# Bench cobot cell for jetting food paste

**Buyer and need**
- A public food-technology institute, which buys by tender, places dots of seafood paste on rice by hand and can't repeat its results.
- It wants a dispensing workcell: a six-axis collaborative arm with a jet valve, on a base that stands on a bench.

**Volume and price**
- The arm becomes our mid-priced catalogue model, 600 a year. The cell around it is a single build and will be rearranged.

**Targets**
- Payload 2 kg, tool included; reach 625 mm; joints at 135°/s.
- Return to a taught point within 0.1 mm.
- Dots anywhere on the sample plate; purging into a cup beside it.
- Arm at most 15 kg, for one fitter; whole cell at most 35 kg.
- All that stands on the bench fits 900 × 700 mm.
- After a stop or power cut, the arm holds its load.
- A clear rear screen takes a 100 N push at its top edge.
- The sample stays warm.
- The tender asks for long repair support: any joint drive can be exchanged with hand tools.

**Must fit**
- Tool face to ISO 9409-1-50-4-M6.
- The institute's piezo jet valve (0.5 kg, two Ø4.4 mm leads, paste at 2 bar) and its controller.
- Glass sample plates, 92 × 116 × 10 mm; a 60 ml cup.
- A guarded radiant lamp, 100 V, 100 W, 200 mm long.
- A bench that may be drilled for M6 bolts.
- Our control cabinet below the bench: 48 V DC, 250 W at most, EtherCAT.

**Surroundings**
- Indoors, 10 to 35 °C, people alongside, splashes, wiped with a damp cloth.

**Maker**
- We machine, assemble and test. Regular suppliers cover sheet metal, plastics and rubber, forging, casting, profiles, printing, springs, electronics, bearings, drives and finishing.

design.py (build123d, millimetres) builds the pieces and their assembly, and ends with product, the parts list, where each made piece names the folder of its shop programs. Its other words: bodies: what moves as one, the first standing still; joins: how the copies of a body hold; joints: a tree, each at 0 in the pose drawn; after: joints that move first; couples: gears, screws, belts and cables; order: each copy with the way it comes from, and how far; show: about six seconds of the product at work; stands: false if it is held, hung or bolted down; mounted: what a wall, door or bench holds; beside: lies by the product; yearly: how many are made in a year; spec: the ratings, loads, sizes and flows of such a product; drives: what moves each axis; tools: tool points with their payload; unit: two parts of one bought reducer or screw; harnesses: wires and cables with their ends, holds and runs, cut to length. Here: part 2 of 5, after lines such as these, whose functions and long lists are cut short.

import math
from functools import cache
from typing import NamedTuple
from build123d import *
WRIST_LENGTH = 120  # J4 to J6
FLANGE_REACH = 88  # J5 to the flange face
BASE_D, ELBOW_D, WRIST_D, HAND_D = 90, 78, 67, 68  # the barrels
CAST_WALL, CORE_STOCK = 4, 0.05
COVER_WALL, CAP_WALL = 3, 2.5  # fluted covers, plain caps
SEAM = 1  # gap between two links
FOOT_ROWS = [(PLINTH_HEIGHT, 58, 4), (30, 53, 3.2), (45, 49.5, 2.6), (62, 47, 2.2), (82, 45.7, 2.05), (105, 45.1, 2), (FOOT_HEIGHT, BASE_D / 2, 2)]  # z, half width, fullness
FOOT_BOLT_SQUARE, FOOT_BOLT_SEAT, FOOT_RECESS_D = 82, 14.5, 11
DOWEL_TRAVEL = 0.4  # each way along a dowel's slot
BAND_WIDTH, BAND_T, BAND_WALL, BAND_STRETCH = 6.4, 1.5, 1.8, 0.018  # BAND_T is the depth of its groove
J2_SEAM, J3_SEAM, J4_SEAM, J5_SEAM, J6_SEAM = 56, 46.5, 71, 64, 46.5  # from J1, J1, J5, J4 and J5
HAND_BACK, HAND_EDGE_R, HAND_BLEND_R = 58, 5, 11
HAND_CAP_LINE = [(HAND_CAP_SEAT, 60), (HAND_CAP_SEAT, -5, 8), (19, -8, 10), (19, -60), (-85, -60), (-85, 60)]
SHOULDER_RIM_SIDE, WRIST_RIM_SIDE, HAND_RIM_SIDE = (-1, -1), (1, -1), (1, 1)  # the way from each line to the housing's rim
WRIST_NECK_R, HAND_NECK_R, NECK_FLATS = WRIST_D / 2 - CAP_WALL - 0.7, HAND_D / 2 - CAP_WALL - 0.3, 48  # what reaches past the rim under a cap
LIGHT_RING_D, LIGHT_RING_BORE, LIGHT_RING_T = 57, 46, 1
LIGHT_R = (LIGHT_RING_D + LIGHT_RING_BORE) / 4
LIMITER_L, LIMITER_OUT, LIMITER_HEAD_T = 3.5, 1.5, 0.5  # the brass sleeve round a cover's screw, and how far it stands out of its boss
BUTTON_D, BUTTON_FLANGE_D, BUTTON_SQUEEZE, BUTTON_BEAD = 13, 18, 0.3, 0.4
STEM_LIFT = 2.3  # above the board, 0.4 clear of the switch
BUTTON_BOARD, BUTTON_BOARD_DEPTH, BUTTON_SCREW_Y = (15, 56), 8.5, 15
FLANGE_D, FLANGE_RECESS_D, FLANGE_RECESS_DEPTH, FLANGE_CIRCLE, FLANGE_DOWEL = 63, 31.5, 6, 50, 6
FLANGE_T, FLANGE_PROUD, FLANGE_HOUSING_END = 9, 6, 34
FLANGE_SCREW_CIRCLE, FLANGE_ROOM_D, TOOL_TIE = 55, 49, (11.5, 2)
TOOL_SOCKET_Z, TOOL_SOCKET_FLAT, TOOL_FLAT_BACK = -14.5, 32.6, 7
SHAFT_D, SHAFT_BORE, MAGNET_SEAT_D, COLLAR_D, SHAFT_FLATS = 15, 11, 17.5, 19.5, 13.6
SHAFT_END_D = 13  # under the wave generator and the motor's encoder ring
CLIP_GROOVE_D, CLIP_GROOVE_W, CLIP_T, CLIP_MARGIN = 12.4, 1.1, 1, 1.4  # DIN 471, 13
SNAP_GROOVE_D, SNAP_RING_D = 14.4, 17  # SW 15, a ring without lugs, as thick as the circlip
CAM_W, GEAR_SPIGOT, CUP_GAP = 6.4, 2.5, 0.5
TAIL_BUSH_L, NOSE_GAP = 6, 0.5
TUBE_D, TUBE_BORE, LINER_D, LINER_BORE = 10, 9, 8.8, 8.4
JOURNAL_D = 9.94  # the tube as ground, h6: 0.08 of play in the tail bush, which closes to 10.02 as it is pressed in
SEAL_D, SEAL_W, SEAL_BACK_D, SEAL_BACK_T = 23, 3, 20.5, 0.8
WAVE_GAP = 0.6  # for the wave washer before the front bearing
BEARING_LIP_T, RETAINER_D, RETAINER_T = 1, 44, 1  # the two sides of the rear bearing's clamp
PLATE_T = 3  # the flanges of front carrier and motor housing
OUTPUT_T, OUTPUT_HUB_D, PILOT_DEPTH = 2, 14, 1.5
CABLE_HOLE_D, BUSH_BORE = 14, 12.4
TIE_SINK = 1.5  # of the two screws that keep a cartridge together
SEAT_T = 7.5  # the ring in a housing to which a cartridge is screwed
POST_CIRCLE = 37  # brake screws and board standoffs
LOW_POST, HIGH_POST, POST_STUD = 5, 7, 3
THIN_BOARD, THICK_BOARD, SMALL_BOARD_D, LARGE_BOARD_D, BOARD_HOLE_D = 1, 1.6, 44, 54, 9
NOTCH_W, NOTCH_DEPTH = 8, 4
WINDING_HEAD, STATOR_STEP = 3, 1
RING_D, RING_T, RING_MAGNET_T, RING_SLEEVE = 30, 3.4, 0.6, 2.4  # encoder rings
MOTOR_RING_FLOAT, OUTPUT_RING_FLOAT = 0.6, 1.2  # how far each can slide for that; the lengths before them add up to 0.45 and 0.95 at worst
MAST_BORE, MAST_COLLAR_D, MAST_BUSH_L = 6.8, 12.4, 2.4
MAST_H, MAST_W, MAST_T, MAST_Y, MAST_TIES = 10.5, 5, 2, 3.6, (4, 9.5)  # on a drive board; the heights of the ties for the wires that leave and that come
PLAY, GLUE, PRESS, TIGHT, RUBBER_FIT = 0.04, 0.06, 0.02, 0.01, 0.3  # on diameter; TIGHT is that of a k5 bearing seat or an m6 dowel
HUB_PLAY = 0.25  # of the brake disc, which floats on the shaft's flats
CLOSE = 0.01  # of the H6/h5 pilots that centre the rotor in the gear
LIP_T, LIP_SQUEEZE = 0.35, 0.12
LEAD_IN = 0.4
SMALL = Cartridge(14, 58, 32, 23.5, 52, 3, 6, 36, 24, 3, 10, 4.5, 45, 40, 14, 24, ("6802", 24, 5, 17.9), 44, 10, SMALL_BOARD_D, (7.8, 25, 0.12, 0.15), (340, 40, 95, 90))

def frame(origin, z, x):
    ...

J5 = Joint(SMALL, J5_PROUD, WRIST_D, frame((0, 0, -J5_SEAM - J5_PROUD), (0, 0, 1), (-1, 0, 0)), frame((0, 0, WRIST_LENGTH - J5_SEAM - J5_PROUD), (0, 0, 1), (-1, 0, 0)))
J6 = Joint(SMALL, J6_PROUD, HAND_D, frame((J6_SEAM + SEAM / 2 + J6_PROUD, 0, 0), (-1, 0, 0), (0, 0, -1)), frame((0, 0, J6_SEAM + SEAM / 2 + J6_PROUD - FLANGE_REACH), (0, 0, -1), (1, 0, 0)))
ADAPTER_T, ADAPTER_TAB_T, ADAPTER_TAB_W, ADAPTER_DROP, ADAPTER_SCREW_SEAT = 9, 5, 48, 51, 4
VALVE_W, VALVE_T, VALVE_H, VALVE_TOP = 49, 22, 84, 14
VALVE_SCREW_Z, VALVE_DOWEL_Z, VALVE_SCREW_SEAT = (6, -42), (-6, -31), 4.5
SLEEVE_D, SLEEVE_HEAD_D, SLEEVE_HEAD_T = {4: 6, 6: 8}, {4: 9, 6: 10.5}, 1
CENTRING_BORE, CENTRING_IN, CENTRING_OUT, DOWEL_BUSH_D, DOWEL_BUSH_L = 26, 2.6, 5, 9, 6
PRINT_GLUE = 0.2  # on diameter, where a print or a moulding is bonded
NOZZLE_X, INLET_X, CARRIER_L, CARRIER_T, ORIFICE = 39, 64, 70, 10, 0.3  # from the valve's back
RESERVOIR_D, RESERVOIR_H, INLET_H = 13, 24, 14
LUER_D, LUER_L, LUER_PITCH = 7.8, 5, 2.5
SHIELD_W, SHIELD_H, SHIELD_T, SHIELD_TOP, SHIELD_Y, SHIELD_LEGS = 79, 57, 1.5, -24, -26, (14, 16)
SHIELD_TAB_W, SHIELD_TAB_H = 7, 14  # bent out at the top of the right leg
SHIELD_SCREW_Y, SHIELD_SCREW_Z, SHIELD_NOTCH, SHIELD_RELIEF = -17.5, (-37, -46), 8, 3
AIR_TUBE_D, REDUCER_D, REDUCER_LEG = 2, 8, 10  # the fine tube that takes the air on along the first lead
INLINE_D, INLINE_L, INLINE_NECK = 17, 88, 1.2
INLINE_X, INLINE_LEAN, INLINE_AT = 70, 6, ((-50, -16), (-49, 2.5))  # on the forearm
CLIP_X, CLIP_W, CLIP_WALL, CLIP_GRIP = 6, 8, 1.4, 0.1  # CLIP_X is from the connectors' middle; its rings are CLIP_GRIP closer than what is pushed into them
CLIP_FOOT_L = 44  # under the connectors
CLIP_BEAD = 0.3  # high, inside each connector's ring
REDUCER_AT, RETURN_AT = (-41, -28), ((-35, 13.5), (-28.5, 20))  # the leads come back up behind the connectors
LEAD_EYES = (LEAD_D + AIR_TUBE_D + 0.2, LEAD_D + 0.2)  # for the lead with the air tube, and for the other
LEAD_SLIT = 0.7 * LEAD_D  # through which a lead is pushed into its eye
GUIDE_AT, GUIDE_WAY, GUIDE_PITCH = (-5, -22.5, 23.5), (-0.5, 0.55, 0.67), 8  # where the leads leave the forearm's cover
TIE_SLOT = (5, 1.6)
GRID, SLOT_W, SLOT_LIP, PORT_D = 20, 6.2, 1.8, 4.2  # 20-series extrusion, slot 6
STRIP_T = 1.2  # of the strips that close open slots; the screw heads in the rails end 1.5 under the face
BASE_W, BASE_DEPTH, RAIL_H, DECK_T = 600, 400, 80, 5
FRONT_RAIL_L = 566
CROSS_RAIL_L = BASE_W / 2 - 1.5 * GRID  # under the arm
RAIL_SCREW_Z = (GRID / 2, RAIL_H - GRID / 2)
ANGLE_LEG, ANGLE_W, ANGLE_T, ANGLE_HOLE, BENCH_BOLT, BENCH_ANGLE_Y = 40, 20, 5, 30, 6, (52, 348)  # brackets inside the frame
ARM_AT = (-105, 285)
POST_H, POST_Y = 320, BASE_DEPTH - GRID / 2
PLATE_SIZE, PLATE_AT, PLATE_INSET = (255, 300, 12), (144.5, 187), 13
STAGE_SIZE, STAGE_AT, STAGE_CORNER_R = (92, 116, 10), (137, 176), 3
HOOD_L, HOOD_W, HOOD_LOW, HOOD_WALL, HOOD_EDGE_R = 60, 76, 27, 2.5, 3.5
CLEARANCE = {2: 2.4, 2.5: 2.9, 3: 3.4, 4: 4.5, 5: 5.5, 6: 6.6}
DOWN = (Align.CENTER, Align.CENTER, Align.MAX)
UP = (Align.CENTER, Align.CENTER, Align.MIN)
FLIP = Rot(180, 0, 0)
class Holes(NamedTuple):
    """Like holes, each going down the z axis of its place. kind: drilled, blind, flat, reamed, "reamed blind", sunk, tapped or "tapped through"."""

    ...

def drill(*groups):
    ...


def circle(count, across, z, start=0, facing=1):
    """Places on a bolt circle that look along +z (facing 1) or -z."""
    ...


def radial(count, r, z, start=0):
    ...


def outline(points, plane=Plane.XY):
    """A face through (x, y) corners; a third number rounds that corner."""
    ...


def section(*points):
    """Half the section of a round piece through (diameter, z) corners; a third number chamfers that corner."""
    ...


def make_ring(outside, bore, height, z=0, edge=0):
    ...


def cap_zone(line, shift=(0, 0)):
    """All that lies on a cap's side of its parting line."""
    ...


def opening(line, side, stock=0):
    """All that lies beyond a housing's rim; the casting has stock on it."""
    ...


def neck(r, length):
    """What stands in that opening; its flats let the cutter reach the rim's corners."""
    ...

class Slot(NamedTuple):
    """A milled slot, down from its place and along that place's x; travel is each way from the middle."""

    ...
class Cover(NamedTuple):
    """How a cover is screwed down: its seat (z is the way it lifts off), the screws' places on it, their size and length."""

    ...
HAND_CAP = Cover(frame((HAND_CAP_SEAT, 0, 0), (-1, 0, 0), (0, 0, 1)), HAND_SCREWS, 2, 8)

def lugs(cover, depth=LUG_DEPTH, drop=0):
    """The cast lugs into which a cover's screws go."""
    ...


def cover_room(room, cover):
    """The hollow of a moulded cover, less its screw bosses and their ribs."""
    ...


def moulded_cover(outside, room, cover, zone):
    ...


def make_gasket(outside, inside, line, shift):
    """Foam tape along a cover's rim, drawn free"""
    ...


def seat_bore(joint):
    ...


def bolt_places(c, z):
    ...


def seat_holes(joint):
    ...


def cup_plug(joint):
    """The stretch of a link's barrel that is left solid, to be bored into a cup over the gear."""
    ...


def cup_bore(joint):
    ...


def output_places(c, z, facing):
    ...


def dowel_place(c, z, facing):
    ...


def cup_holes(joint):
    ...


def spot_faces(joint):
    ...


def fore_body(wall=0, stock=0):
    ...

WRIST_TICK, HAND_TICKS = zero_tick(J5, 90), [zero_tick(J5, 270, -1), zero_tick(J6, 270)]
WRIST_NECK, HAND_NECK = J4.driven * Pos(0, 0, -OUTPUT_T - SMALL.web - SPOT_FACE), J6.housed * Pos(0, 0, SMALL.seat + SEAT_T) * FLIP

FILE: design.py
def hand_body(wall=0, stock=0):
    with BuildPart() as body:
        with BuildSketch(Plane((-HAND_BACK, 0, 0), (0, 0, -1), (1, 0, 0))):
            Circle(HAND_D / 2 - wall)
        extrude(amount=HAND_BACK + J6_SEAM + stock)
        if not wall:
            Cylinder(WRIST_D / 2, WRIST_LENGTH - J5_SEAM - SEAM / 2 + stock, align=UP)
            fillet(body.edges().filter_by(GeomType.BSPLINE), HAND_BLEND_R)
    return body.part


@cache
def hand_room(stock=0):
    """With the opening under the cap."""
    with BuildPart() as room:
        add(hand_body(CAST_WALL))
        Cylinder(WRIST_D / 2 - CAST_WALL, 40, align=UP)
        add([cup_plug(J5), *lugs(HAND_CAP, 9.5 + stock, -stock)], mode=Mode.SUBTRACT)
        split(bisect_by=Plane(J6.housed).offset(SMALL.seat + SEAT_T))
        add(opening(HAND_CAP_LINE, HAND_RIM_SIDE, stock))
        add(neck(HAND_NECK_R, SEAT_T).moved(HAND_NECK), mode=Mode.SUBTRACT)
    return room.part


def make_hand_housing():
    with BuildPart() as hand:
        add(hand_body())
        add([hand_room(), cup_bore(J5), seat_bore(J6), *(tick.room() for tick in HAND_TICKS)], mode=Mode.SUBTRACT)
        drill(*cup_holes(J5), spot_faces(J5), *seat_holes(J6), *HAND_CAP.holes())
    return hand.part


PAD = frame((-HAND_BACK, 0, 0), (-1, 0, 0), (0, 0, 1))  # the face of the button pad
BUTTON_SCREWS = [Pos(0, y, -BUTTON_BOARD_DEPTH) * FLIP for y in (BUTTON_SCREW_Y, -BUTTON_SCREW_Y)]


def hand_cap_body(wall):
    top, hem = HAND_D / 2 - 0.2 - wall, HAND_D / 2 + 0.7 - wall  # draft
    with BuildPart() as body:
        revolve(outline([(0, -wall), (top, -wall, HAND_EDGE_R - wall), (hem, -85), (0, -85)], Plane.XZ), Axis.Z)
    return body.part.moved(PAD)


@cache
def hand_cap_form():
    with BuildPart() as outside:
        add(hand_cap_body(0))
        add(make_ring(LIGHT_RING_D + 0.3, LIGHT_RING_BORE - 0.3, 2, -LIGHT_RING_T).moved(PAD), mode=Mode.SUBTRACT)
        with Locations(PAD):
            Cone(BUTTON_D / 2 + 0.2, BUTTON_D / 2 + 0.3, CAP_WALL, align=DOWN, mode=Mode.SUBTRACT)
            with Locations((0, LIGHT_R), (0, -LIGHT_R)):  # windows for the lamps
                Cone(1.9, 2, CAP_WALL, align=DOWN, mode=Mode.SUBTRACT)
    with BuildPart() as room:
        add(cover_room(hand_cap_body(CAP_WALL), HAND_CAP))
        with Locations(*[PAD * place for place in BUTTON_SCREWS]):
            Cone(2.5, 2.4, BUTTON_BOARD_DEPTH - CAP_WALL, align=DOWN, mode=Mode.SUBTRACT)
            Cone(0.82, 0.88, BUTTON_BOARD_DEPTH - 2, align=DOWN)
    return outside.part, room.part, HAND_CAP, cap_zone(HAND_CAP_LINE)


def make_hand_cap():
    return moulded_cover(*hand_cap_form())


def make_hand_gasket():
    return make_gasket(hand_body(0.3), hand_body(1.8, 1), HAND_CAP_LINE, HAND_RIM_SIDE)


def make_light_ring():
    with BuildPart() as ring:
        with BuildSketch():
            Circle(LIGHT_RING_D / 2)
            Circle(LIGHT_RING_BORE / 2, mode=Mode.SUBTRACT)
        extrude(amount=LIGHT_RING_T)
    return ring.part


def make_button():
    """A silicone key, clamped by its skirt between cap and board; its web flexes until the stem presses the switch."""
    hem = -BUTTON_BOARD_DEPTH - BUTTON_SQUEEZE
    bead = [(BUTTON_FLANGE_D - 1.6, -CAP_WALL), (BUTTON_FLANGE_D - 0.8, BUTTON_BEAD - CAP_WALL), (BUTTON_FLANGE_D, -CAP_WALL)]  # seals against the cap
    with BuildPart() as key:
        revolve(section((0, 0.6), (BUTTON_D - 0.2, 0.6, 0.4), (BUTTON_D, -CAP_WALL), *bead, (BUTTON_FLANGE_D + 0.4, hem), (BUTTON_FLANGE_D - 2, hem),
                        (BUTTON_FLANGE_D - 2.4, -CAP_WALL - 1), (4, -CAP_WALL - 1), (3.4, STEM_LIFT - BUTTON_BOARD_DEPTH), (0, STEM_LIFT - BUTTON_BOARD_DEPTH)), Axis.Z)
    return key.part


# ================================================================ Tool flange; z = 0 is its face
FLANGE_WEB = J6.driven.position.Z + OUTPUT_T
FLANGE_FLOOR = FLANGE_WEB + SMALL.web
FLANGE_RIM = J6_SEAM + SEAM - FLANGE_REACH
FLANGE_SCREWS = circle(4, FLANGE_SCREW_CIRCLE, 0, 20)
FLANGE_SCREW_SINK = 4
TOOL_SCREWS = circle(4, FLANGE_CIRCLE, 0, 45)
TOOL_SOCKET = radial(1, TOOL_SOCKET_FLAT, TOOL_SOCKET_Z, 180)[0]
FLANGE_HOUSING_HOLES = [Holes([place * Pos(0, 0, -FLANGE_T) for place in FLANGE_SCREWS], 3, 8, "tapped"),
                        Holes(circle(3, POST_CIRCLE, FLANGE_FLOOR, 30), 2, SMALL.web + PILOT_DEPTH, "tapped through")]
TOOL_SOCKET_HOLE = Holes([TOOL_SOCKET], 8, 9, "tapped through")
FLANGE_PIN = circle(1, FLANGE_SCREW_CIRCLE + 1, -FLANGE_T, 90)[0]  # the pilot centres the flange; one dowel in a radial slot clocks it and carries J6's torque
HOUSING_PIN_HOLE = Holes([FLANGE_PIN], 4, 5, "reamed blind")
FLANGE_PIN_SLOT = Slot(FLANGE_PIN * FLIP, HOUSING_PIN_HOLE.d + 2 * TIGHT, DOWEL_TRAVEL, 5.5)
TOOL_FLANGE_HOLES = [Holes(TOOL_SCREWS, 6, FLANGE_T, "tapped through"), Holes(circle(1, FLANGE_CIRCLE, 0, 180), FLANGE_DOWEL, FLANGE_T, "reamed"),
                     Holes(FLANGE_SCREWS, CLEARANCE[3], FLANGE_T), Holes(FLANGE_SCREWS, 6, FLANGE_SCREW_SINK, "flat")]


def make_flange_housing():
    groove_d, floor = HAND_D - 2 * BAND_T, FLANGE_WEB - PILOT_DEPTH
    with BuildPart() as housing:
        revolve(section((SMALL.bore, FLANGE_RIM, LEAD_IN), (groove_d, FLANGE_RIM, LEAD_IN), (groove_d, -FLANGE_HOUSING_END), (HAND_D, -FLANGE_HOUSING_END), (HAND_D, -FLANGE_PROUD, 1),
                        (FLANGE_D + 2 * PLAY, -FLANGE_PROUD, 0.3), (FLANGE_D + 2 * PLAY, -FLANGE_T), (FLANGE_ROOM_D, -FLANGE_T), (FLANGE_ROOM_D, FLANGE_FLOOR), (CABLE_HOLE_D, FLANGE_FLOOR, 0.8),
                        (CABLE_HOLE_D, FLANGE_WEB), (SMALL.pilot_d, FLANGE_WEB), (SMALL.pilot_d, floor, LEAD_IN), (SMALL.bore, floor)), Axis.Z)
        with Locations(TOOL_SOCKET * Pos(TOOL_FLAT_BACK - 10, 0)):
            Box(20, 30, 3, align=UP, mode=Mode.SUBTRACT)
        drill(*cup_holes(J6), *FLANGE_HOUSING_HOLES, TOOL_SOCKET_HOLE, HOUSING_PIN_HOLE)
    return housing.part


def make_tool_flange():
    with BuildPart() as flange:
        revolve(section((0, -FLANGE_T), (FLANGE_D, -FLANGE_T, 0.5), (FLANGE_D, 0, 0.5), (FLANGE_RECESS_D, 0, 0.5), (FLANGE_RECESS_D, -FLANGE_RECESS_DEPTH), (0, -FLANGE_RECESS_DEPTH)), Axis.Z)
        add(FLANGE_PIN_SLOT.room(), mode=Mode.SUBTRACT)
        drill(*TOOL_FLANGE_HOLES)
    return flange.part


# ================================================================ Cartridge: the pieces that are made
def tie_places(c, z):
    """The two screws that keep a cartridge together before it is mounted."""
    return circle(2, c.bolt_circle, z, 0, -1)


def brake_places(z):
    return circle(3, POST_CIRCLE, z)


def post_places(z):
    return circle(3, POST_CIRCLE, z, 30)


def stator_key(c, r):
    """The set screw whose tip runs in the stator's notch, and so turns its leads to their hole."""
    return radial(1, r, c.core_end - 3, 270)[0]


def motor_housing_holes(c):
    face = c.gear_length + PLATE_T
    return [Holes(bolt_places(c, face), CLEARANCE[c.bolt], PLATE_T), Holes(tie_places(c, face), 2, PLATE_T, "tapped through"),
            Holes(brake_places(c.retainer_at), 2.5, c.retainer_at - c.rear_wall + 1.2, "tapped"), Holes([Pos(0, c.lead_r, c.retainer_at)], 4.5, c.retainer_at - c.core_end),
            Holes([stator_key(c, c.can_d / 2)], 2, (c.can_d - c.stator_d) / 2 + 0.1, "tapped through")]


def make_motor_housing(c):
    face, can, step = c.gear_length + PLATE_T, c.can_d - PLAY, c.stator_d - 2 * STATOR_STEP
    with BuildPart() as housing:
        revolve(section((c.stator_d, face, LEAD_IN), (c.gear_d, face, 0.3), (c.gear_d, c.seat, 0.3), (can, c.seat), (can, c.retainer_at, 0.8), (c.bearing[1], c.retainer_at, LEAD_IN),
                        (c.bearing[1], c.rear_bearing), (c.lip_d, c.rear_bearing), (c.lip_d, c.rear_wall), (step, c.rear_wall), (step, c.core_end), (c.stator_d, c.core_end)), Axis.Z)
        drill(*motor_housing_holes(c))
    return housing.part


def make_bearing_retainer(c):
    """The brake's screws draw it onto the rear bearing's outer ring, which stands on the housing's lip. The inner ring lies between a shoulder
    and a snap ring, so this bearing takes the wave generator's thrust both ways."""
    with BuildPart() as retainer:
        with BuildSketch():
            Circle(RETAINER_D / 2)
            Circle(c.lip_d / 2, mode=Mode.SUBTRACT)
            with Locations(*brake_places(0)):
                Circle(CLEARANCE[2.5] / 2, mode=Mode.SUBTRACT)
            if c.lead_r < RETAINER_D / 2 + 3:  # way for the motor's leads
                with Locations((0, RETAINER_D / 2)):
                    RectangleRounded(NOTCH_W, RETAINER_D - 2 * (SMALL.lead_r - 3), 2, mode=Mode.SUBTRACT)
        extrude(amount=RETAINER_T)
    return retainer.part


def front_carrier_holes(c):
    return [Holes(bolt_places(c, c.gear_length), CLEARANCE[c.bolt], PLATE_T), Holes(tie_places(c, c.gear_length), CLEARANCE[2], PLATE_T)]


def make_front_carrier(c):
    face, end, seal = c.gear_length, c.stator_at - 1, c.carrier_at + SEAL_W
    with BuildPart() as carrier:
        revolve(section((SEAL_D, c.carrier_at, LEAD_IN), (c.spigot_d - CLOSE, c.carrier_at, 0.3), (c.spigot_d - CLOSE, face), (c.gear_d, face, 0.3), (c.gear_d, face + PLATE_T, 0.3),
                        (c.stator_d - CLOSE, face + PLATE_T), (c.stator_d - CLOSE, end, LEAD_IN), (c.bearing[1], end, LEAD_IN), (c.bearing[1], c.washer_at),
                        (SEAL_BACK_D, c.washer_at), (SEAL_BACK_D, seal), (SEAL_D, seal)), Axis.Z)
        drill(*front_carrier_holes(c))
    return carrier.part


def shaft_stations(c):
    """Nose, the shoulders of front bearing, rear bearing and encoder ring, and tail."""
    return c.cam_at - CLIP_GROOVE_W - CLIP_MARGIN, c.front_bearing + c.bearing[2], c.rear_bearing, c.motor_ring_at - RING_SLEEVE - MOTOR_RING_FLOAT, c.motor_ring_at + RING_T


def shaft_grooves(c):
    """Diameter and start of the grooves for the wave generator's circlip and the rear bearing's snap ring."""
    return (CLIP_GROOVE_D, c.cam_at - CLIP_GROOVE_W), (SNAP_GROOVE_D, c.retainer_at)


def make_rotor_shaft(c, stock=0):
    nose, front, rear, ring, tail = shaft_stations(c)
    seat, end, collar = SHAFT_D + TIGHT + 2 * stock, SHAFT_END_D + 2 * stock, c.stator_at + WINDING_HEAD - 1
    with BuildPart() as shaft:
        revolve(section((SHAFT_BORE, nose), (end, nose, 0.3), (end, c.cup_end), (seat, c.cup_end, 0.3), (seat, front), (MAGNET_SEAT_D, front), (MAGNET_SEAT_D, front + 1),
                        (COLLAR_D, front + 1), (COLLAR_D, collar), (MAGNET_SEAT_D, collar), (MAGNET_SEAT_D, rear, 0.3), (seat, rear), (seat, ring, 0.3), (end, ring),
                        (end, tail, 0.3), (SHAFT_BORE, tail)), Axis.Z)
        add([make_ring(SHAFT_D + 1, d, CLIP_GROOVE_W, z) for d, z in shaft_grooves(c)], mode=Mode.SUBTRACT)
        with Locations(*circle(2, SHAFT_FLATS + 4, c.brake_at, 90)):  # flats for the brake disc's hub
            Box(4, 12, 20, align=UP, mode=Mode.SUBTRACT)
    return shaft.part


def output_flange_holes(c):
    return [Holes(output_places(c, -OUTPUT_T, -1), CLEARANCE[c.out_screw], OUTPUT_T), Holes(dowel_place(c, -OUTPUT_T, -1), 3.3, OUTPUT_T)]


def hub_end(c):
    """The hub stands clear of the rotor's nose; this gap, the long one round the tube and the bush at its end keep the grease in."""
    return shaft_stations(c)[0] - NOSE_GAP


def make_output_flange(c):
    with BuildPart() as flange:
        revolve(section((LINER_BORE, -OUTPUT_T, 1.2), (c.pilot_d - PLAY, -OUTPUT_T, LEAD_IN), (c.pilot_d - PLAY, 0), (OUTPUT_HUB_D - 2 * CLOSE, 0), (OUTPUT_HUB_D - 2 * CLOSE, hub_end(c), LEAD_IN),
                        (JOURNAL_D + GLUE, hub_end(c), LEAD_IN), (JOURNAL_D + GLUE, 0), (LINER_BORE, 0)), Axis.Z)
        drill(*output_flange_holes(c))
    return flange.part


def make_cable_tube(c):
    """Ground from end to end: the journal for flange and tail bush, and the seat of the encoder ring."""
    seat, step = TUBE_D - CLOSE, c.output_ring_at - OUTPUT_RING_FLOAT
    with BuildPart() as tube:
        revolve(section((TUBE_BORE, 0), (JOURNAL_D, 0), (JOURNAL_D, step), (seat, step), (seat, c.tube_length), (TUBE_BORE, c.tube_length)), Axis.Z)
    return tube.part


def round_board(d, thickness, notch, hole=BOARD_HOLE_D):
    with BuildPart() as board:
        with BuildSketch():
            Circle(d / 2)
            Circle(hole / 2, mode=Mode.SUBTRACT)
            with Locations(*post_places(0)):
                Circle(1.1, mode=Mode.SUBTRACT)
            if notch:  # for the leads of motor and brake
                with Locations((0, d / 2)):
                    RectangleRounded(NOTCH_W, 2 * notch, 1.5, mode=Mode.SUBTRACT)
        extrude(amount=thickness)
    return board.part


def make_drive_board(d):
    return round_board(d, THICK_BOARD, NOTCH_DEPTH)


def make_encoder_board():
    return round_board(SMALL_BOARD_D, THIN_BOARD, NOTCH_DEPTH + 2, TUBE_D + 1.5)


def make_tool_board():
    with BuildPart() as board:
        add(round_board(SMALL_BOARD_D, THIN_BOARD, 0))
        with BuildSketch():  # for the tie that holds the wires from J6
            with Locations(TOOL_TIE), GridLocations(4.4, 0, 2, 1):
                SlotOverall(3.4, 1.2, rotation=90)
        extrude(amount=THIN_BOARD, mode=Mode.SUBTRACT)
    return board.part


def make_board_bush():
    """Its barbs are drawn as a plain oversize"""
    return make_ring(BOARD_HOLE_D + 4 * PRESS, MAST_BORE, THIN_BOARD + 1.6, -1, 0.3)


def mast_post():
    with BuildPart() as post:
        with BuildSketch(), Locations((0, -MAST_Y - MAST_T / 2)):
            Rectangle(MAST_W, MAST_T)
        extrude(amount=MAST_H, taper=0.7)
    return post.part


def make_wire_mast():
    """A bush that rounds the edges of a drive board's cable hole, with a mast that has a waist for one cable tie and an eye for the other."""
    with BuildPart() as mast:
        bore, fit, collar = MAST_BORE / 2, (BOARD_HOLE_D - PRINT_GLUE) / 2, MAST_COLLAR_D / 2
        revolve(outline([(bore, -MAST_BUSH_L, 0.6), (fit, -MAST_BUSH_L), (fit, 0), (collar, 0), (collar, 1), (bore, 1, 0.8)], Plane.XZ), Axis.Z)
        add(mast_post())
        with Locations((0, -MAST_Y - MAST_T / 2)):
            with Locations(*[(side * MAST_W / 2, 0, MAST_TIES[0]) for side in (1, -1)]):
                Box(1.6, MAST_T, 2.8, mode=Mode.SUBTRACT)
            with Locations((0, 0, MAST_TIES[1] - 1)):
                Box(2.8, MAST_T, 1.6, align=DOWN, mode=Mode.SUBTRACT)
    return mast.part


def make_button_board():
    with BuildPart() as board:
        with BuildSketch():
            RectangleRounded(*BUTTON_BOARD, 4)
            with Locations((0, BUTTON_SCREW_Y), (0, -BUTTON_SCREW_Y)):
                Circle(1.2, mode=Mode.SUBTRACT)
        extrude(amount=THIN_BOARD)
    return board.part


# ================================================================ Cartridge: the bought units
ROLLER = 2.2  # half the diagonal of a crossed roller
SPLINE_W, RACE_RIM = 10, 1.2


def raceway(c, grow=0):
    d, z, r = c.race_d + 0.5, (1 + c.cup_at + RACE_RIM) / 2, ROLLER + grow
    return section((d - 2 * r, z), (d, z - r), (d + 2 * r, z), (d, z + r))


def output_threads(c):
    return Holes(output_places(c, 0, -1), c.out_screw, c.cup_at - 0.5)


def make_output_race(c):
    with BuildPart() as race:
        add(make_ring(c.race_d, OUTPUT_HUB_D, c.cup_at + RACE_RIM, edge=LEAD_IN))
        add(make_ring(c.out_circle, 1, RACE_RIM, c.cup_at), mode=Mode.SUBTRACT)
        revolve(raceway(c, 0.03), Axis.Z, mode=Mode.SUBTRACT)
        drill(output_threads(c), Holes(dowel_place(c, 0, -1), 3 + PLAY, 5))
    return race.part


def make_crossed_rollers(c):
    with BuildPart() as rollers:
        revolve(raceway(c), Axis.Z)
    return rollers.part


def gear_holes(c):
    return [Holes(bolt_places(c, c.bolt_seat), CLEARANCE[c.bolt], 12), Holes(tie_places(c, c.bolt_seat), CLEARANCE[2], 12), Holes(tie_places(c, c.bolt_seat), 4.2, TIE_SINK)]


def make_outer_race(c):
    nose, end, bore = c.nose_d, c.gear_length - SPLINE_W, c.race_d + 1
    with BuildPart() as race:
        revolve(section((bore, 1), (nose, 1, 0.5), (nose, c.bolt_seat), (c.gear_d, c.bolt_seat, 0.2), (c.gear_d, end), (bore, end)), Axis.Z)
        revolve(raceway(c), Axis.Z, mode=Mode.SUBTRACT)
        drill(*gear_holes(c))
    return race.part


def make_circular_spline(c):
    end, groove = c.gear_length, c.spigot_d + 3
    with BuildPart() as spline:  # 202 teeth, not drawn
        revolve(section((c.flex_d + 0.2, end - SPLINE_W), (c.gear_d, end - SPLINE_W), (c.gear_d, end, 0.3), (c.spigot_d, end, 0.3), (c.spigot_d, c.carrier_at - 0.2), (c.flex_d + 0.2, c.carrier_at - 0.2)), Axis.Z)
        add(make_ring(groove + 2.4, groove - 0.4, 0.8, end - 0.8), mode=Mode.SUBTRACT)
        drill(*gear_holes(c))
    return spline.part


def make_flexspline(c):
    boss, rim = c.cup_at, c.cup_end
    with BuildPart() as cup:  # 200 teeth, not drawn
        revolve(section((OUTPUT_HUB_D, boss), (c.out_circle, boss), (c.out_circle, boss + 1.5), (c.flex_d, boss + 1.5, 0.3), (c.flex_d, rim), (c.flex_d - 1, rim),
                        (c.flex_d - 1, boss + 2), (OUTPUT_HUB_D, boss + 2)), Axis.Z)
    return cup.part


def make_wave_generator(c):
    with BuildPart() as cam:  # with its flexible bearing; drawn round
        add(make_ring(c.flex_d - 1.1, SHAFT_END_D - PRESS, CAM_W, c.cam_at, 0.2))
        for z in (c.cam_at, c.cup_end - 1):
            add(make_ring(c.flex_d - 3.5, c.flex_d - 8, 1, z), mode=Mode.SUBTRACT)
        drill(Holes(circle(2, 21, c.cam_at, 0, -1), 3, CAM_W))  # for a puller
    return cam.part


def make_circlip():
    with BuildPart() as clip:
        with BuildSketch():
            with Locations((-0.4, 0)):
                Circle(CLIP_GROOVE_D / 2 + 1.6)
            with Locations((7.7, 2.2), (7.7, -2.2)):
                Circle(1.7)
                Circle(0.85, mode=Mode.SUBTRACT)
            Circle(CLIP_GROOVE_D / 2, mode=Mode.SUBTRACT)
            Rectangle(10, 1.4, align=(Align.MIN, Align.CENTER), mode=Mode.SUBTRACT)
        extrude(amount=CLIP_T)
    return clip.part


def make_snap_ring():
    with BuildPart() as ring:
        with BuildSketch():
            Circle(SNAP_RING_D / 2)
            Circle(SNAP_GROOVE_D / 2, mode=Mode.SUBTRACT)
            Rectangle(10, 3, align=(Align.MIN, Align.CENTER), mode=Mode.SUBTRACT)
        extrude(amount=CLIP_T)
    return ring.part


def stator_slots(c):
    depth = (c.stator_d - c.rotor_d) / 2 - 4
    with BuildSketch(Plane.XY.offset(c.stator_at + WINDING_HEAD)) as slots:
        with PolarLocations(c.rotor_d / 2 + 1.6 + depth / 2, 18):
            Rectangle(depth, c.rotor_d / 10)
    return slots.sketch

def make_stator_core(c):
    stack = c.stator_length - 2 * WINDING_HEAD
    with BuildPart() as core:
        add(make_ring(c.stator_d - GLUE, c.rotor_d + 1, stack, c.stator_at + WINDING_HEAD))
        extrude(stator_slots(c), amount=stack, mode=Mode.SUBTRACT)
        with Locations(stator_key(c, c.stator_d / 2)):
            Box(2 * stack, 2.1, 2.4, mode=Mode.SUBTRACT)
    return core.part


def make_stator_winding(c):
    with BuildPart() as winding:
        extrude(stator_slots(c), amount=c.stator_length - 2 * WINDING_HEAD)
        for z in (c.stator_at, c.stator_at + c.stator_length - WINDING_HEAD):
            add(make_ring(c.stator_d - 3.6, c.rotor_d + 2, WINDING_HEAD, z, 0.5))
    return winding.part


def make_magnet_rotor(c):
    start, length = c.stator_at + WINDING_HEAD - 1, c.stator_length - 2 * WINDING_HEAD + 2
    with BuildPart() as rotor:
        add(make_ring(c.rotor_d, MAGNET_SEAT_D + GLUE, length, start, 0.3))
        with Locations(*circle(16, c.rotor_d, start)):  # the gaps between the poles
            Box(2, 0.6, length, align=UP, mode=Mode.SUBTRACT)
    return rotor.part


BRAKE_DISC_D, BRAKE_HUB_D, BRAKE_HUB_L = 31, 18, 6


def post_threads(c):
    return Holes(post_places(c.back), 2, POST_STUD + 1, "tapped")


def make_brake_yoke(c):
    z = c.brake_at
    with BuildPart() as yoke:
        add(make_ring(c.brake_d, BRAKE_HUB_D + 1, c.brake_length, z, 0.3))
        add(make_ring(RING_D + 1.5, 1, 0.5, c.back - 0.5), mode=Mode.SUBTRACT)
        add(make_ring(BRAKE_DISC_D + 1, 1, 3.2, z + 1.2), mode=Mode.SUBTRACT)
        add(make_brake_coil(c), mode=Mode.SUBTRACT)
        with Locations((0, c.lead_r + 7, z)):  # way for its own leads and the motor's
            Box(NOTCH_W - 1, 14 + 2 * min(2.4, c.lead_r - BRAKE_DISC_D / 2 - 1), c.brake_length, align=UP, mode=Mode.SUBTRACT)
        drill(Holes(brake_places(c.back), CLEARANCE[2.5], c.brake_length), post_threads(c))
    return yoke.part


def make_brake_coil(c):
    return make_ring(BRAKE_DISC_D, 22, c.brake_length - 6, c.brake_at + 4.4)


def make_brake_armature(c):
    return make_ring(BRAKE_DISC_D + 1, BRAKE_HUB_D + 1, 1.4, c.brake_at + 3)  # drawn released


def make_brake_disc(c):
    """Steel, with a lining on each face; its hub slides on the shaft's flats."""
    with BuildPart() as disc:
        add([make_ring(BRAKE_DISC_D, SHAFT_BORE, 1.6, c.brake_at + 1.3), make_ring(BRAKE_HUB_D, SHAFT_BORE, BRAKE_HUB_L, c.brake_at + 0.5)])
        with BuildSketch(Plane.XY.offset(c.brake_at)):
            Circle((SHAFT_D + HUB_PLAY) / 2)
            Rectangle(20, SHAFT_FLATS + HUB_PLAY, mode=Mode.INTERSECT)
        extrude(amount=c.brake_length, mode=Mode.SUBTRACT)
    return disc.part


# An encoder ring is a steel hub with a bonded magnet of two tracks, 32 and 31 pole pairs, that faces its reader. The field of such fine poles
# dies within 2 mm, so the two rings, one on each side of the board, don't disturb each other.
RING_SCREW_L = 6


def ring_screws(z, r):
    return radial(4, r, z)[:2]


def ring_threads(bore, z):
    return Holes(ring_screws(z, RING_D / 2), 2, (RING_D - bore) / 2 + 0.2)


MOTOR_RING_SCREW_Z, OUTPUT_RING_SCREW_Z = (RING_T - RING_MAGNET_T) / 2, (RING_T + RING_MAGNET_T) / 2 - 0.1


def make_motor_encoder_ring():
    """Its sleeve keeps it square as it slides on the shaft."""
    bore, sleeve = SHAFT_END_D + CLOSE, SHAFT_END_D + 4
    with BuildPart() as ring:
        revolve(section((bore, -RING_SLEEVE, 0.2), (sleeve, -RING_SLEEVE), (sleeve, 0), (RING_D, 0), (RING_D, RING_T), (bore, RING_T)), Axis.Z)
        drill(ring_threads(SHAFT_END_D, MOTOR_RING_SCREW_Z))
    return ring.part


def make_output_encoder_ring():
    bore = TUBE_D + CLOSE
    with BuildPart() as ring:
        revolve(section((bore, 0, 0.2), (RING_D, 0), (RING_D, RING_T), (bore, RING_T)), Axis.Z)
        drill(ring_threads(TUBE_D, OUTPUT_RING_SCREW_Z))
    return ring.part


def ball_row(c, grow=0):
    return Solid.make_torus((SHAFT_D + c.bearing[1]) / 4, (c.bearing[1] - SHAFT_D) / 7 + grow, Plane.XY.offset(c.bearing[2] / 2))


def make_bearing_inner(c):
    with BuildPart() as ring:
        add(make_ring(c.bearing[3], SHAFT_D, c.bearing[2], edge=0.3))
        add(ball_row(c, 0.02), mode=Mode.SUBTRACT)
    return ring.part


def make_bearing_outer(c):
    with BuildPart() as ring:  # with its balls and shields
        add([make_ring(c.bearing[1], c.bearing[3] + 0.4, c.bearing[2], edge=0.3), ball_row(c)])
    return ring.part


def make_wave_washer(d):
    """1.2 high when free, 0.6 as fitted; its waves are drawn as a flat ring"""
    return make_ring(d - 0.3, SEAL_BACK_D, WAVE_GAP)


def make_cable_liner(c):
    """It ends just under the wire mast's bush."""
    return make_ring(LINER_D, LINER_BORE, c.tube_length + 0.2)


def make_cable_bush(c):
    """Its barbs are drawn as a plain oversize"""
    return make_ring(CABLE_HOLE_D + 4 * PRESS, BUSH_BORE, c.web + 1.2, -OUTPUT_T - c.web - 1.2, 0.3)


def make_tail_bush():
    """Steadies the cable tube in the rotor's tail, beside the encoder rings."""
    return make_ring(SHAFT_BORE + PRESS, TUBE_D + PLAY, TAIL_BUSH_L, -TAIL_BUSH_L, 0.15)


def make_shaft_seal():
    with BuildPart() as seal:
        revolve(section((SEAL_D + RUBBER_FIT, 0), (SEAL_D + RUBBER_FIT, SEAL_W, 0.3), (17, SEAL_W), (SHAFT_D - 0.2, 0.8), (16, 0.2), (18, 2), (21, 2), (21, 0)), Axis.Z)
    return seal.part


def make_o_ring(c):
    with BuildPart() as ring:
        Torus((c.spigot_d + 4) / 2, 0.5)
    return ring.part


def make_seam_seal(joint):
    """A thin lip with air behind it, which stands 1.7 off the rim when free and so follows a gap of 0.5 to 1.5; drawn as fitted"""
    bore, mouth, rim = joint.cartridge.bore, -SEAM / 2, SEAM / 2 + LIP_SQUEEZE
    lip = bore + 4.2
    with BuildPart() as seal:
        revolve(section((bore - 1.6, mouth - 3), (bore + RUBBER_FIT, mouth - 3, 0.3), (bore + RUBBER_FIT, mouth - LEAD_IN), (bore + 2 * LEAD_IN, mouth),
                        (lip, rim - LIP_T), (lip, rim), (bore - 1.6, mouth)), Axis.Z)
    return seal.part


def make_standoff(height):
    with BuildPart() as standoff:
        with BuildSketch():
            RegularPolygon(1.75, 6, major_radius=False, rotation=30)
        extrude(amount=height)
        Cylinder(1, POST_STUD, align=DOWN)
        drill(Holes([Pos(0, 0, height)], 2, 4.2))
    return standoff.part


# ================================================================ Tool; the adapter's z is the flange's, and its -x is up
VALVE_SCREWS = [Pos(-z, 0, ADAPTER_T - VALVE_SCREW_SEAT) * FLIP for z in VALVE_SCREW_Z]
SHIELD_SCREWS = [Pos(-z, SHIELD_SCREW_Y, ADAPTER_TAB_T) for z in SHIELD_SCREW_Z]
VALVE_DOWELS = Holes([Pos(-z, 0, ADAPTER_T) for z in VALVE_DOWEL_Z], 3 + PRINT_GLUE, 5.4)
TOOL_DOWEL = circle(1, FLANGE_CIRCLE, 0, 180)[0]


def make_tool_adapter():
    with BuildPart() as adapter:
        with BuildSketch():
            Circle(FLANGE_D / 2)
            Rectangle(ADAPTER_DROP, VALVE_T, align=(Align.MIN, Align.CENTER))
        extrude(amount=ADAPTER_T)
        with BuildSketch():
            RectangleRounded(ADAPTER_DROP, ADAPTER_TAB_W, 2, align=(Align.MIN, Align.CENTER))
        extrude(amount=ADAPTER_TAB_T)
        on_top = [place * Pos(0, 0, ADAPTER_T) for place in TOOL_SCREWS]
        under = [Pos(-z, 0) * FLIP for z in VALVE_SCREW_Z]
        drill(Holes(on_top, SLEEVE_D[6], ADAPTER_T), Holes(on_top, SLEEVE_HEAD_D[6] + 0.3, ADAPTER_T - ADAPTER_SCREW_SEAT + SLEEVE_HEAD_T),
              Holes(under, SLEEVE_D[4], ADAPTER_T), Holes(under, SLEEVE_HEAD_D[4] + 0.3, ADAPTER_T - VALVE_SCREW_SEAT + SLEEVE_HEAD_T),
              Holes(SHIELD_SCREWS, 4, ADAPTER_TAB_T), Holes([TOOL_DOWEL * FLIP], DOWEL_BUSH_D + PRINT_GLUE, DOWEL_BUSH_L), VALVE_DOWELS)
        Cylinder((FLANGE_RECESS_D + PRINT_GLUE) / 2, CENTRING_IN, align=UP, mode=Mode.SUBTRACT)
    return adapter.part


def make_centring_ring():
    """The adapter's spigot, 31.5 g6, for the recess of ISO 9409-1-50-4-M6."""
    return make_ring(FLANGE_RECESS_D - 2 * CLOSE, CENTRING_BORE, CENTRING_IN + CENTRING_OUT, -CENTRING_OUT, 0.5)


def make_screw_sleeve(d, length):
    """Its head clamps the plastic and its body takes the screw's preload. Set hot; the knurl is drawn as a plain oversize"""
    body, head = SLEEVE_D[d] + 4 * PRESS, SLEEVE_HEAD_D[d]
    with BuildPart() as sleeve:
        revolve(section((CLEARANCE[d], -length), (body, -length), (body, -SLEEVE_HEAD_T), (head, -SLEEVE_HEAD_T), (head, 0), (CLEARANCE[d], 0)), Axis.Z)
    return sleeve.part


def bent_strip(path, thickness, radius, height):
    """Sheet bent along a path of (x, y) corners, which is its middle; radius is the inner one."""
    with BuildPart() as strip:
        with BuildSketch():
            with BuildLine():
                FilletPolyline(*path, radius=radius + thickness / 2)
            trace(line_width=thickness)
        extrude(amount=height, dir=(0, 0, 1))
    return strip.part


SHIELD_TAB_Y = SHIELD_LEGS[1] + 2 * SHIELD_T + 1  # its back
SHIELD_HOLE_Y = SHIELD_SCREW_Y - SHIELD_Y
SHIELD_HOLE_Z = [z - SHIELD_TOP + SHIELD_H for z in SHIELD_SCREW_Z]


def make_shield():
    """The origin is its lower left front corner."""
    t, right, back = SHIELD_T / 2, SHIELD_W - SHIELD_T / 2, SHIELD_TAB_Y - SHIELD_T / 2
    with BuildPart() as shield:
        add(bent_strip([(t, SHIELD_LEGS[0]), (t, t), (right, t), (right, back), (SHIELD_W + SHIELD_TAB_W, back)], SHIELD_T, SHIELD_T, SHIELD_H))
        with Locations((right, SHIELD_LEGS[1], 0)):  # under the tab
            Box(3 * SHIELD_TAB_W, 4 * SHIELD_T, SHIELD_H - SHIELD_TAB_H, align=(Align.CENTER, Align.MIN, Align.MIN), mode=Mode.SUBTRACT)
        with Locations((0, 0, SHIELD_H)):  # clears the adapter's disc
            Box(2 * SHIELD_RELIEF, 40, SHIELD_NOTCH, align=DOWN, mode=Mode.SUBTRACT)
        drill(Holes([frame((SHIELD_T, SHIELD_HOLE_Y, z), (1, 0, 0), (0, 1, 0)) for z in SHIELD_HOLE_Z], CLEARANCE[3], SHIELD_T))
    return shield.part


# The jet valve is bought complete. Its origin is the lower edge of the housing's back
VALVE_THREADS = Holes([frame((0, 0, VALVE_H - VALVE_TOP + z), (-1, 0, 0), (0, 1, 0)) for z in VALVE_SCREW_Z], 4, 6.5)
VALVE_DOWEL_HOLES = Holes([frame((0, 0, VALVE_H - VALVE_TOP + z), (-1, 0, 0), (0, 1, 0)) for z in VALVE_DOWEL_Z], 3 + 2 * TIGHT, 5)
PIEZO_X, PIEZO_PINS, LEAD_BOOT = 17, (29, 72), 20
JET = Pos(NOZZLE_X, 0)


def slab(points, thickness, y=0):
    with BuildPart() as plate:
        extrude(outline(points, Plane.XZ.offset(-y)), amount=thickness / 2, both=True)
    return plate.part


def make_valve_housing():
    with BuildPart() as housing:
        Box(VALVE_W, VALVE_T, VALVE_H, align=(Align.MIN, Align.CENTER, Align.MIN))
        chamfer(housing.edges().filter_by(Axis.Z) + housing.edges().group_by(Axis.Z)[-1], 0.6)
        add(slab([(VALVE_W, 0), (57, 0), (57, 12, 1), (VALVE_W, 12)], 14))  # the latch's lug
        add(slab([(7.5, 9), (46, 9, 2), (46, 79, 2), (7.5, 79)], 16), mode=Mode.SUBTRACT)
        drill(VALVE_THREADS, VALVE_DOWEL_HOLES, Holes([JET * FLIP], 7, 9), Holes([frame((4, -VALVE_T / 2, z), (0, -1, 0), (1, 0, 0)) for z in (20, 46, 70)], 3, 5),
              Holes([Pos(x, 0, VALVE_H) for x in (19, 44.5)], 3, 5))  # the last are the cooling ports
    return housing.part


def make_valve_lever():
    """The actuator's frame with flexure and lever."""
    with BuildPart() as lever:
        add(slab([(7.5, 10), (20, 10), (36, 22), (42, 22), (42, 25), (34, 25), (21, 18), (21, 19), (26, 22), (26, 76), (7.5, 76)], 9))
        add([slab([(12, 33), (22, 33), (22, 68), (12, 68)], 9), slab([(14.5, 14), (18, 10), (18.7, 10), (15, 14.3), (15, 24), (14.5, 24)], 9),
             slab([(17, 17), (19, 17), (19, 23), (17, 23)], 9)], mode=Mode.SUBTRACT)
        drill(Holes([JET * Pos(0, 0, 25)], 1.5, 3), Holes([frame((PIEZO_X, -4.5, z), (0, -1, 0), (1, 0, 0)) for z in PIEZO_PINS], 2, 9))
    return lever.part


def make_piezo_stack():
    return slab([(PIEZO_X - 3.5, 33), (PIEZO_X + 3.5, 33), (PIEZO_X + 3.5, 68), (PIEZO_X - 3.5, 68)], 7)


def make_piezo_serpentines():
    """The two preload plates on their cross pins."""
    with BuildPart() as pair:
        with BuildSketch(Plane.XZ.offset(4.7), Plane.XZ.offset(-6.2)):
            with Locations((PIEZO_X, sum(PIEZO_PINS) / 2)):
                RectangleRounded(15, 50, 2)
            with Locations(*[(PIEZO_X + 3.5 * (-1) ** k, 35 + 3.4 * k) for k in range(10)]):
                SlotOverall(18, 1.2, mode=Mode.SUBTRACT)
        extrude(amount=1.5)
        with Locations(*[(PIEZO_X, 0, z) for z in PIEZO_PINS]):
            Cylinder(1, 12.4, rotation=(90, 0, 0))
    return pair.part


def make_tappet():
    """With the push rod above it."""
    with BuildPart() as tappet:
        revolve(section((0, -9.4), (1.5, -9.4, 0.5), (1.5, 6), (5, 6), (5, 7.5), (1.5, 8.5), (1.5, 27), (0, 27)), Axis.Z)
    return tappet.part


def make_tappet_guide():
    with BuildPart() as guide:
        revolve(section((1.55, -5), (7, -5), (7, 5), (5.6, 5), (5.6, 0), (4.6, 0), (4.6, 6), (3, 6), (3, 0), (1.55, 0)), Axis.Z)
    return guide.part


def make_fluid_body():
    with BuildPart() as body:
        add(slab([(33, -8.5), (CARRIER_L, -8.5), (CARRIER_L, 3), (59, 3), (59, 0), (33, 0)], 11))
        with Locations(JET * Pos(0, 0, -8.5)):
            Cylinder(4, 2.2, align=DOWN)
        with Locations((INLET_X, 0, 0)):  # Luer lock inlet
            Cylinder(3.3, INLET_H, align=UP)
            with Locations((0, 0, INLET_H)):
                Cylinder(LUER_D / 2, LUER_L, align=DOWN)
        with Locations((CARRIER_L + 1, 0, -4)):  # cleaning plug
            Cylinder(4.4, 2, rotation=(0, 90, 0))
        drill(Holes([JET], 7, 5), Holes([JET], 4, 9.5), Holes([JET], ORIFICE, 11), Holes([Pos(INLET_X, 0, INLET_H)], 4, 7), Holes([Pos(INLET_X, 0, INLET_H)], 2.5, INLET_H + 7.5),
              Holes([frame((INLET_X, 0, -6.4), (1, 0, 0), (0, 1, 0))], 2, INLET_X - NOZZLE_X))
    return body.part


def make_valve_carrier():
    with BuildPart() as carrier:
        add(slab([(0, -CARRIER_T, 2), (CARRIER_L, -CARRIER_T), (CARRIER_L, 11, 2), (52, 11, 2), (52, 0), (0, 0)], VALVE_T))
        add([slab([(33, -8.5), (CARRIER_L, -8.5), (CARRIER_L, 0), (33, 0)], 11), slab([(50, 0), (CARRIER_L, 0), (CARRIER_L, 12), (50, 12)], 14)], mode=Mode.SUBTRACT)
        drill(Holes([JET], 8.2, CARRIER_T))
    return carrier.part


def make_lead_boot():
    with BuildPart() as boot:
        revolve(section((0, 0), (8.5, 0), (8.5, 2), (6.5, 2), (6.5, LEAD_BOOT, 0.5), (0, LEAD_BOOT)), Axis.Z)
    return boot.part


AIR_INLET = (0, 11, RESERVOIR_H + 4)


def make_reservoir():
    """With its Luer tip, and an elbow for the air tube on its cap."""
    with BuildPart() as barrel:
        revolve(section((0, -7), (4, -7), (4, 0), (LUER_D, 0), (LUER_D, -LUER_L), (LUER_D + 2.4, -LUER_L), (LUER_D + 2.4, 1), (RESERVOIR_D, 3), (RESERVOIR_D, RESERVOIR_H), (8, RESERVOIR_H), (8, RESERVOIR_H + 8, 1), (0, RESERVOIR_H + 8)), Axis.Z)
        with Locations(frame(AIR_INLET, (0, 1, 0), (1, 0, 0))):
            Cylinder(3.6, AIR_INLET[1], align=DOWN)
            Cylinder(1.2, AIR_INLET[1], align=DOWN, mode=Mode.SUBTRACT)
        revolve(section((0, -7), (2.4, -7), (2.4, 0.5), (RESERVOIR_D - 2, 4), (RESERVOIR_D - 2, RESERVOIR_H - 2), (3, RESERVOIR_H - 2), (3, RESERVOIR_H + 6), (0, RESERVOIR_H + 6)), Axis.Z, mode=Mode.SUBTRACT)
    return barrel.part


INLINE_BOOT = 12


def make_inline_connector():
    with BuildPart() as pair:
        half = [(INLINE_D - 1.5, INLINE_NECK / 2), (INLINE_D, INLINE_NECK / 2), (INLINE_D, 22), (INLINE_D - 1.5, 22), (INLINE_D - 1.5, 25), (INLINE_D - 0.5, 25), (INLINE_D - 0.5, INLINE_L / 2, 1.5), (0, INLINE_L / 2)]
        revolve(section(*[(p[0], -p[1], *p[2:]) for p in half[::-1]], *half), Axis.Z)
    return pair.part


def make_inline_boot():
    with BuildPart() as boot:
        revolve(section((0, 0), (13, 0), (13, 4), (7.5, INLINE_BOOT), (0, INLINE_BOOT)), Axis.Z)
    return boot.part


CLIP = Pos(INLINE_X, 0, 0) * Rot(0, -INLINE_LEAN, 0)
INLINE_PLACES = [CLIP * frame((0, y, z), (1, 0, 0), (0, 1, 0)) for y, z in INLINE_AT]
REDUCER = CLIP * frame((CLIP_X, *REDUCER_AT), (1, 0, 0), (0, 1, 0))
REDUCER_INLET = Pos(0, 0, -REDUCER_LEG) * Rot(135, 0, 0) * Pos(0, 0, REDUCER_LEG)
GUIDE = frame(GUIDE_AT, GUIDE_WAY, Vector(0, -0.45, 0.9).cross(Vector(GUIDE_WAY)))  # its y points away from the cover
GUIDE_EYES = [GUIDE * Pos(side * GUIDE_PITCH / 2, 0) for side in (1, -1)]


def clip_catch():
    """The lip of a connector's split ring: its bead snaps into the neck between the two halves, and stops them both ways."""
    bore, start, end = INLINE_D - CLIP_GRIP, -INLINE_NECK / 2, CLIP_X - CLIP_W / 2
    outside = bore + 2 * CLIP_WALL
    with BuildPart() as lip:
        revolve(section((bore, start), (outside, start), (outside, end), (bore, end), (bore, -start), (bore - 2 * CLIP_BEAD, 0)), Axis.Z)
        Box(INLINE_D, bore / 2, CLIP_W, align=(Align.MAX, Align.CENTER, Align.CENTER), mode=Mode.SUBTRACT)
    return lip.part


def cover_lift():
    """The room in which the forearm's cover rises out of its pockets, before it swings clear of the clip"""
    with BuildPart() as room:
        add(fore_body().moved(Pos(0, 0, LIMITER_OUT)))
        split(bisect_by=Plane.XY)
    return room.part


def make_connector_clip():
    """Split rings grip the connectors, the reducer and the returning leads; its bonded foot takes the forearm's shape."""
    rings = [*((at, INLINE_D - CLIP_GRIP) for at in INLINE_AT), (REDUCER_AT, REDUCER_D - CLIP_GRIP), *zip(RETURN_AT, LEAD_EYES)]
    across = Plane(CLIP * Plane.YZ.offset(CLIP_X).location)
    with BuildPart() as clip:
        with BuildSketch(across):
            add(outline([*INLINE_AT, *RETURN_AT, (-20, 4), (-20, REDUCER_AT[1]), REDUCER_AT]))
            for at, d in rings:
                with Locations(at):
                    Circle(d / 2 + CLIP_WALL)
            for at, d in rings:
                with Locations(at):
                    Circle(d / 2, mode=Mode.SUBTRACT)
                    Rectangle(d / 2 + 2 * CLIP_WALL, max(d / 2, LEAD_SLIT), rotation=-70 * (at in RETURN_AT), align=(Align.MAX, Align.CENTER), mode=Mode.SUBTRACT)
        extrude(amount=CLIP_W / 2, both=True)
        add([clip_catch().moved(at) for at in INLINE_PLACES])
        with BuildSketch(Plane.YZ.offset(INLINE_X + CLIP_X)):
            with Locations((-30, -11)):
                Rectangle(30, 22)
        add(extrude(amount=CLIP_FOOT_L / 2, both=True, mode=Mode.PRIVATE) & fore_body(-CLIP_WALL))
        add(fore_body(), mode=Mode.SUBTRACT)
        add(cover_lift(), mode=Mode.SUBTRACT)
    return clip.part


def make_lead_guide():
    """The leads snap into its two eyes; its bonded foot takes the cover's shape."""
    with BuildPart() as guide:
        with BuildSketch(Plane(GUIDE)):
            with Locations((0.5, -6)):
                RectangleRounded(GUIDE_PITCH + 9, 19, 3)
            for side, d in zip((1, -1), LEAD_EYES):
                with Locations((side * GUIDE_PITCH / 2, 0)):
                    Circle(d / 2, mode=Mode.SUBTRACT)
                    Rectangle(LEAD_SLIT, d, align=(Align.CENTER, Align.MIN), mode=Mode.SUBTRACT)
        extrude(amount=CLIP_W / 2, both=True)
        add(fore_body(), mode=Mode.SUBTRACT)
    return guide.part


def make_reducer():
    """A push-in elbow from the hose to the fine air tube."""
    with BuildPart() as elbow:
        for d, mode in ((REDUCER_D, Mode.ADD), (1.2, Mode.SUBTRACT)):
            Cylinder(d / 2, 2 * REDUCER_LEG, mode=mode)
            with Locations((0, 0, -REDUCER_LEG)):
                Sphere(d / 2 + 0.2, mode=mode)
            with Locations(REDUCER_INLET):
                Cylinder(d / 2 - 0.1, REDUCER_LEG, align=DOWN, mode=mode)
    return elbow.part


def make_tie_mount(curve=0):
    """An adhesive square with a bridge for a cable tie; its foam tape gives to the arm's curve."""
    with BuildPart() as mount:
        with BuildSketch():
            RectangleRounded(19, 19, 1.5)
        extrude(amount=2, both=curve > 0)
        Box(9, 9, 5, align=UP)
        if curve:
            with Locations((0, 0, -curve)):
                Cylinder(curve, 20, rotation=(0, 90, 0), mode=Mode.SUBTRACT)
        with Locations((0, 0, 2)):
            Box(TIE_SLOT[0], 9, TIE_SLOT[1], align=UP, mode=Mode.SUBTRACT)
    return mount.part


# ================================================================ Cell
def slot_corners():
    """A slot's corners, across and into the rail."""
    half = [(SLOT_W / 2, 0), (SLOT_W / 2, SLOT_LIP), (5.5, SLOT_LIP), (5.5, 3.4), (2.8, 6.1)]
    return [(-a, b) for a, b in half] + half[::-1]


def extrusion_outline(cells):
    """The outline and the voids of a profile that is one cell wide (x) and so many high (y)."""
    a, b, edge = GRID / 2, cells * GRID / 2, 1
    rows = [(k + 0.5) * GRID - b for k in range(cells)]
    half = [*((u, v - b) for u, v in slot_corners()), (a - edge, -b), (a, edge - b), *((a - v, y + u) for y in rows for u, v in slot_corners()), (a, b - edge), (a - edge, b)]
    quarter = [(8.2, 2.9), (6, 2.9), (2.8, 6.1)]
    void = [*quarter, *((-u, v) for u, v in quarter[::-1]), *((-u, -v) for u, v in quarter), *((u, -v) for u, v in quarter[::-1])]
    return half + [(-x, -y) for x, y in half], [[(u, y + a + v) for u, v in void] for y in rows[:-1]], rows


def extrusion(cells, length, holes):
    outer, voids, rows = extrusion_outline(cells)
    with BuildPart() as rail:
        with BuildSketch():
            add(outline(outer))
            for void in voids:
                add(outline(void), mode=Mode.SUBTRACT)
            with Locations(*[(0, y) for y in rows]):
                Circle(PORT_D / 2, mode=Mode.SUBTRACT)
        extrude(amount=length)
        drill(*holes)
    return rail.part


RAIL_SINK = 6.5


def end_threads(length):
    return Holes([Pos(0, z - RAIL_H / 2) * end for z in RAIL_SCREW_Z for end in (FLIP, Pos(0, 0, length))], 5, 14, "tapped through")


def cross_holes(stations):
    places = [frame((GRID / 2, z - RAIL_H / 2, at), (1, 0, 0), (0, 1, 0)) for at in stations for z in RAIL_SCREW_Z]
    return [Holes(places, 9.5, RAIL_SINK, "flat"), Holes(places, CLEARANCE[5], GRID)]


CROSS_RAIL_Y = [ARM_AT[1] + side * FOOT_BOLT_SQUARE / 2 for side in (-1, 1)]
SIDE_RAIL_HOLES = [*cross_holes(CROSS_RAIL_Y), end_threads(BASE_DEPTH)]
END_RAIL_HOLES = cross_holes([FRONT_RAIL_L / 2])
CROSS_RAIL_HOLES = [end_threads(CROSS_RAIL_L)]
POST_HOLES = [Holes([FLIP], 5, 14, "tapped through")]


def make_side_rail():
    return extrusion(RAIL_H // GRID, BASE_DEPTH, SIDE_RAIL_HOLES)


def make_end_rail():
    return extrusion(RAIL_H // GRID, FRONT_RAIL_L, END_RAIL_HOLES)


def make_cross_rail():
    return extrusion(RAIL_H // GRID, CROSS_RAIL_L, CROSS_RAIL_HOLES)


def make_post():
    return extrusion(1, POST_H, POST_HOLES)


def make_slot_strip(length):
    """z = 0 is the rail's face, and the slot runs along y."""
    with BuildPart() as strip:
        Box(SLOT_W - GLUE, length, STRIP_T, align=DOWN)
    return strip.part


def slot_nut_thread(d):
    return Holes([Pos(0, 0, -0.6)], d, 4.6)


def make_slot_nut(d):
    """z = 0 is the rail's face, and the slot runs along y."""
    with BuildPart() as nut:
        half = [(2.95, -0.6), (2.95, -SLOT_LIP), (5.2, -SLOT_LIP), (5.2, -3.4), (3.4, -5.2)]
        add(slab(half + [(-x, z) for x, z in half[::-1]], 12))
        drill(slot_nut_thread(d))
    return nut.part


ANGLE_SCREWS = [frame((ANGLE_T, ANGLE_HOLE, 0), (1, 0, 0), (0, 0, 1)), frame((ANGLE_HOLE, ANGLE_T, 0), (0, 1, 0), (0, 0, 1))]
BENCH_THREAD = Holes(ANGLE_SCREWS[1:], BENCH_BOLT, ANGLE_T)


def make_angle(*holes):
    """The origin is its heel, and the legs lie along x and y."""
    with BuildPart() as angle:
        extrude(outline([(0, 0), (ANGLE_LEG, 0), (ANGLE_LEG, ANGLE_T, 1), (ANGLE_T, ANGLE_T, 16), (ANGLE_T, ANGLE_LEG, 1), (0, ANGLE_LEG)]), amount=ANGLE_W / 2, both=True)
        drill(*holes)
    return angle.part


def make_corner_bracket():
    return make_angle(Holes(ANGLE_SCREWS, CLEARANCE[5], ANGLE_T))


def make_bench_bracket():
    """A bolt comes up through the bench into its foot."""
    return make_angle(Holes(ANGLE_SCREWS[:1], CLEARANCE[5], ANGLE_T), BENCH_THREAD)


PLATE_SCREWS = [Pos(i * (PLATE_SIZE[0] / 2 - PLATE_INSET), j * (PLATE_SIZE[1] / 2 - PLATE_INSET)) for i in (1, -1) for j in (1, -1)]
PLATE_SINK = 5
BLOCK_PLACES = [Pos(STAGE_AT[0] - PLATE_AT[0], STAGE_AT[1] - PLATE_AT[1], PLATE_SIZE[2]) * Rot(0, 0, a) * Pos(STAGE_SIZE[0] / 2 + 0.2, -STAGE_SIZE[1] / 2 - 0.2) for a in (0, 180)]
BLOCK_SCREWS, BLOCK_SINK = [Pos(7, 7), Pos(20, 7)], 5
HOOD_AT = Pos(-FOOT_ROWS[0][1] - 1, 0)  # from the foot's middle
CABLE_HOOD = Cover(Pos(), [(14 - HOOD_L, side * (HOOD_W / 2 - 6.5), 90 * side) for side in (1, -1)], 3, 6, located=False)
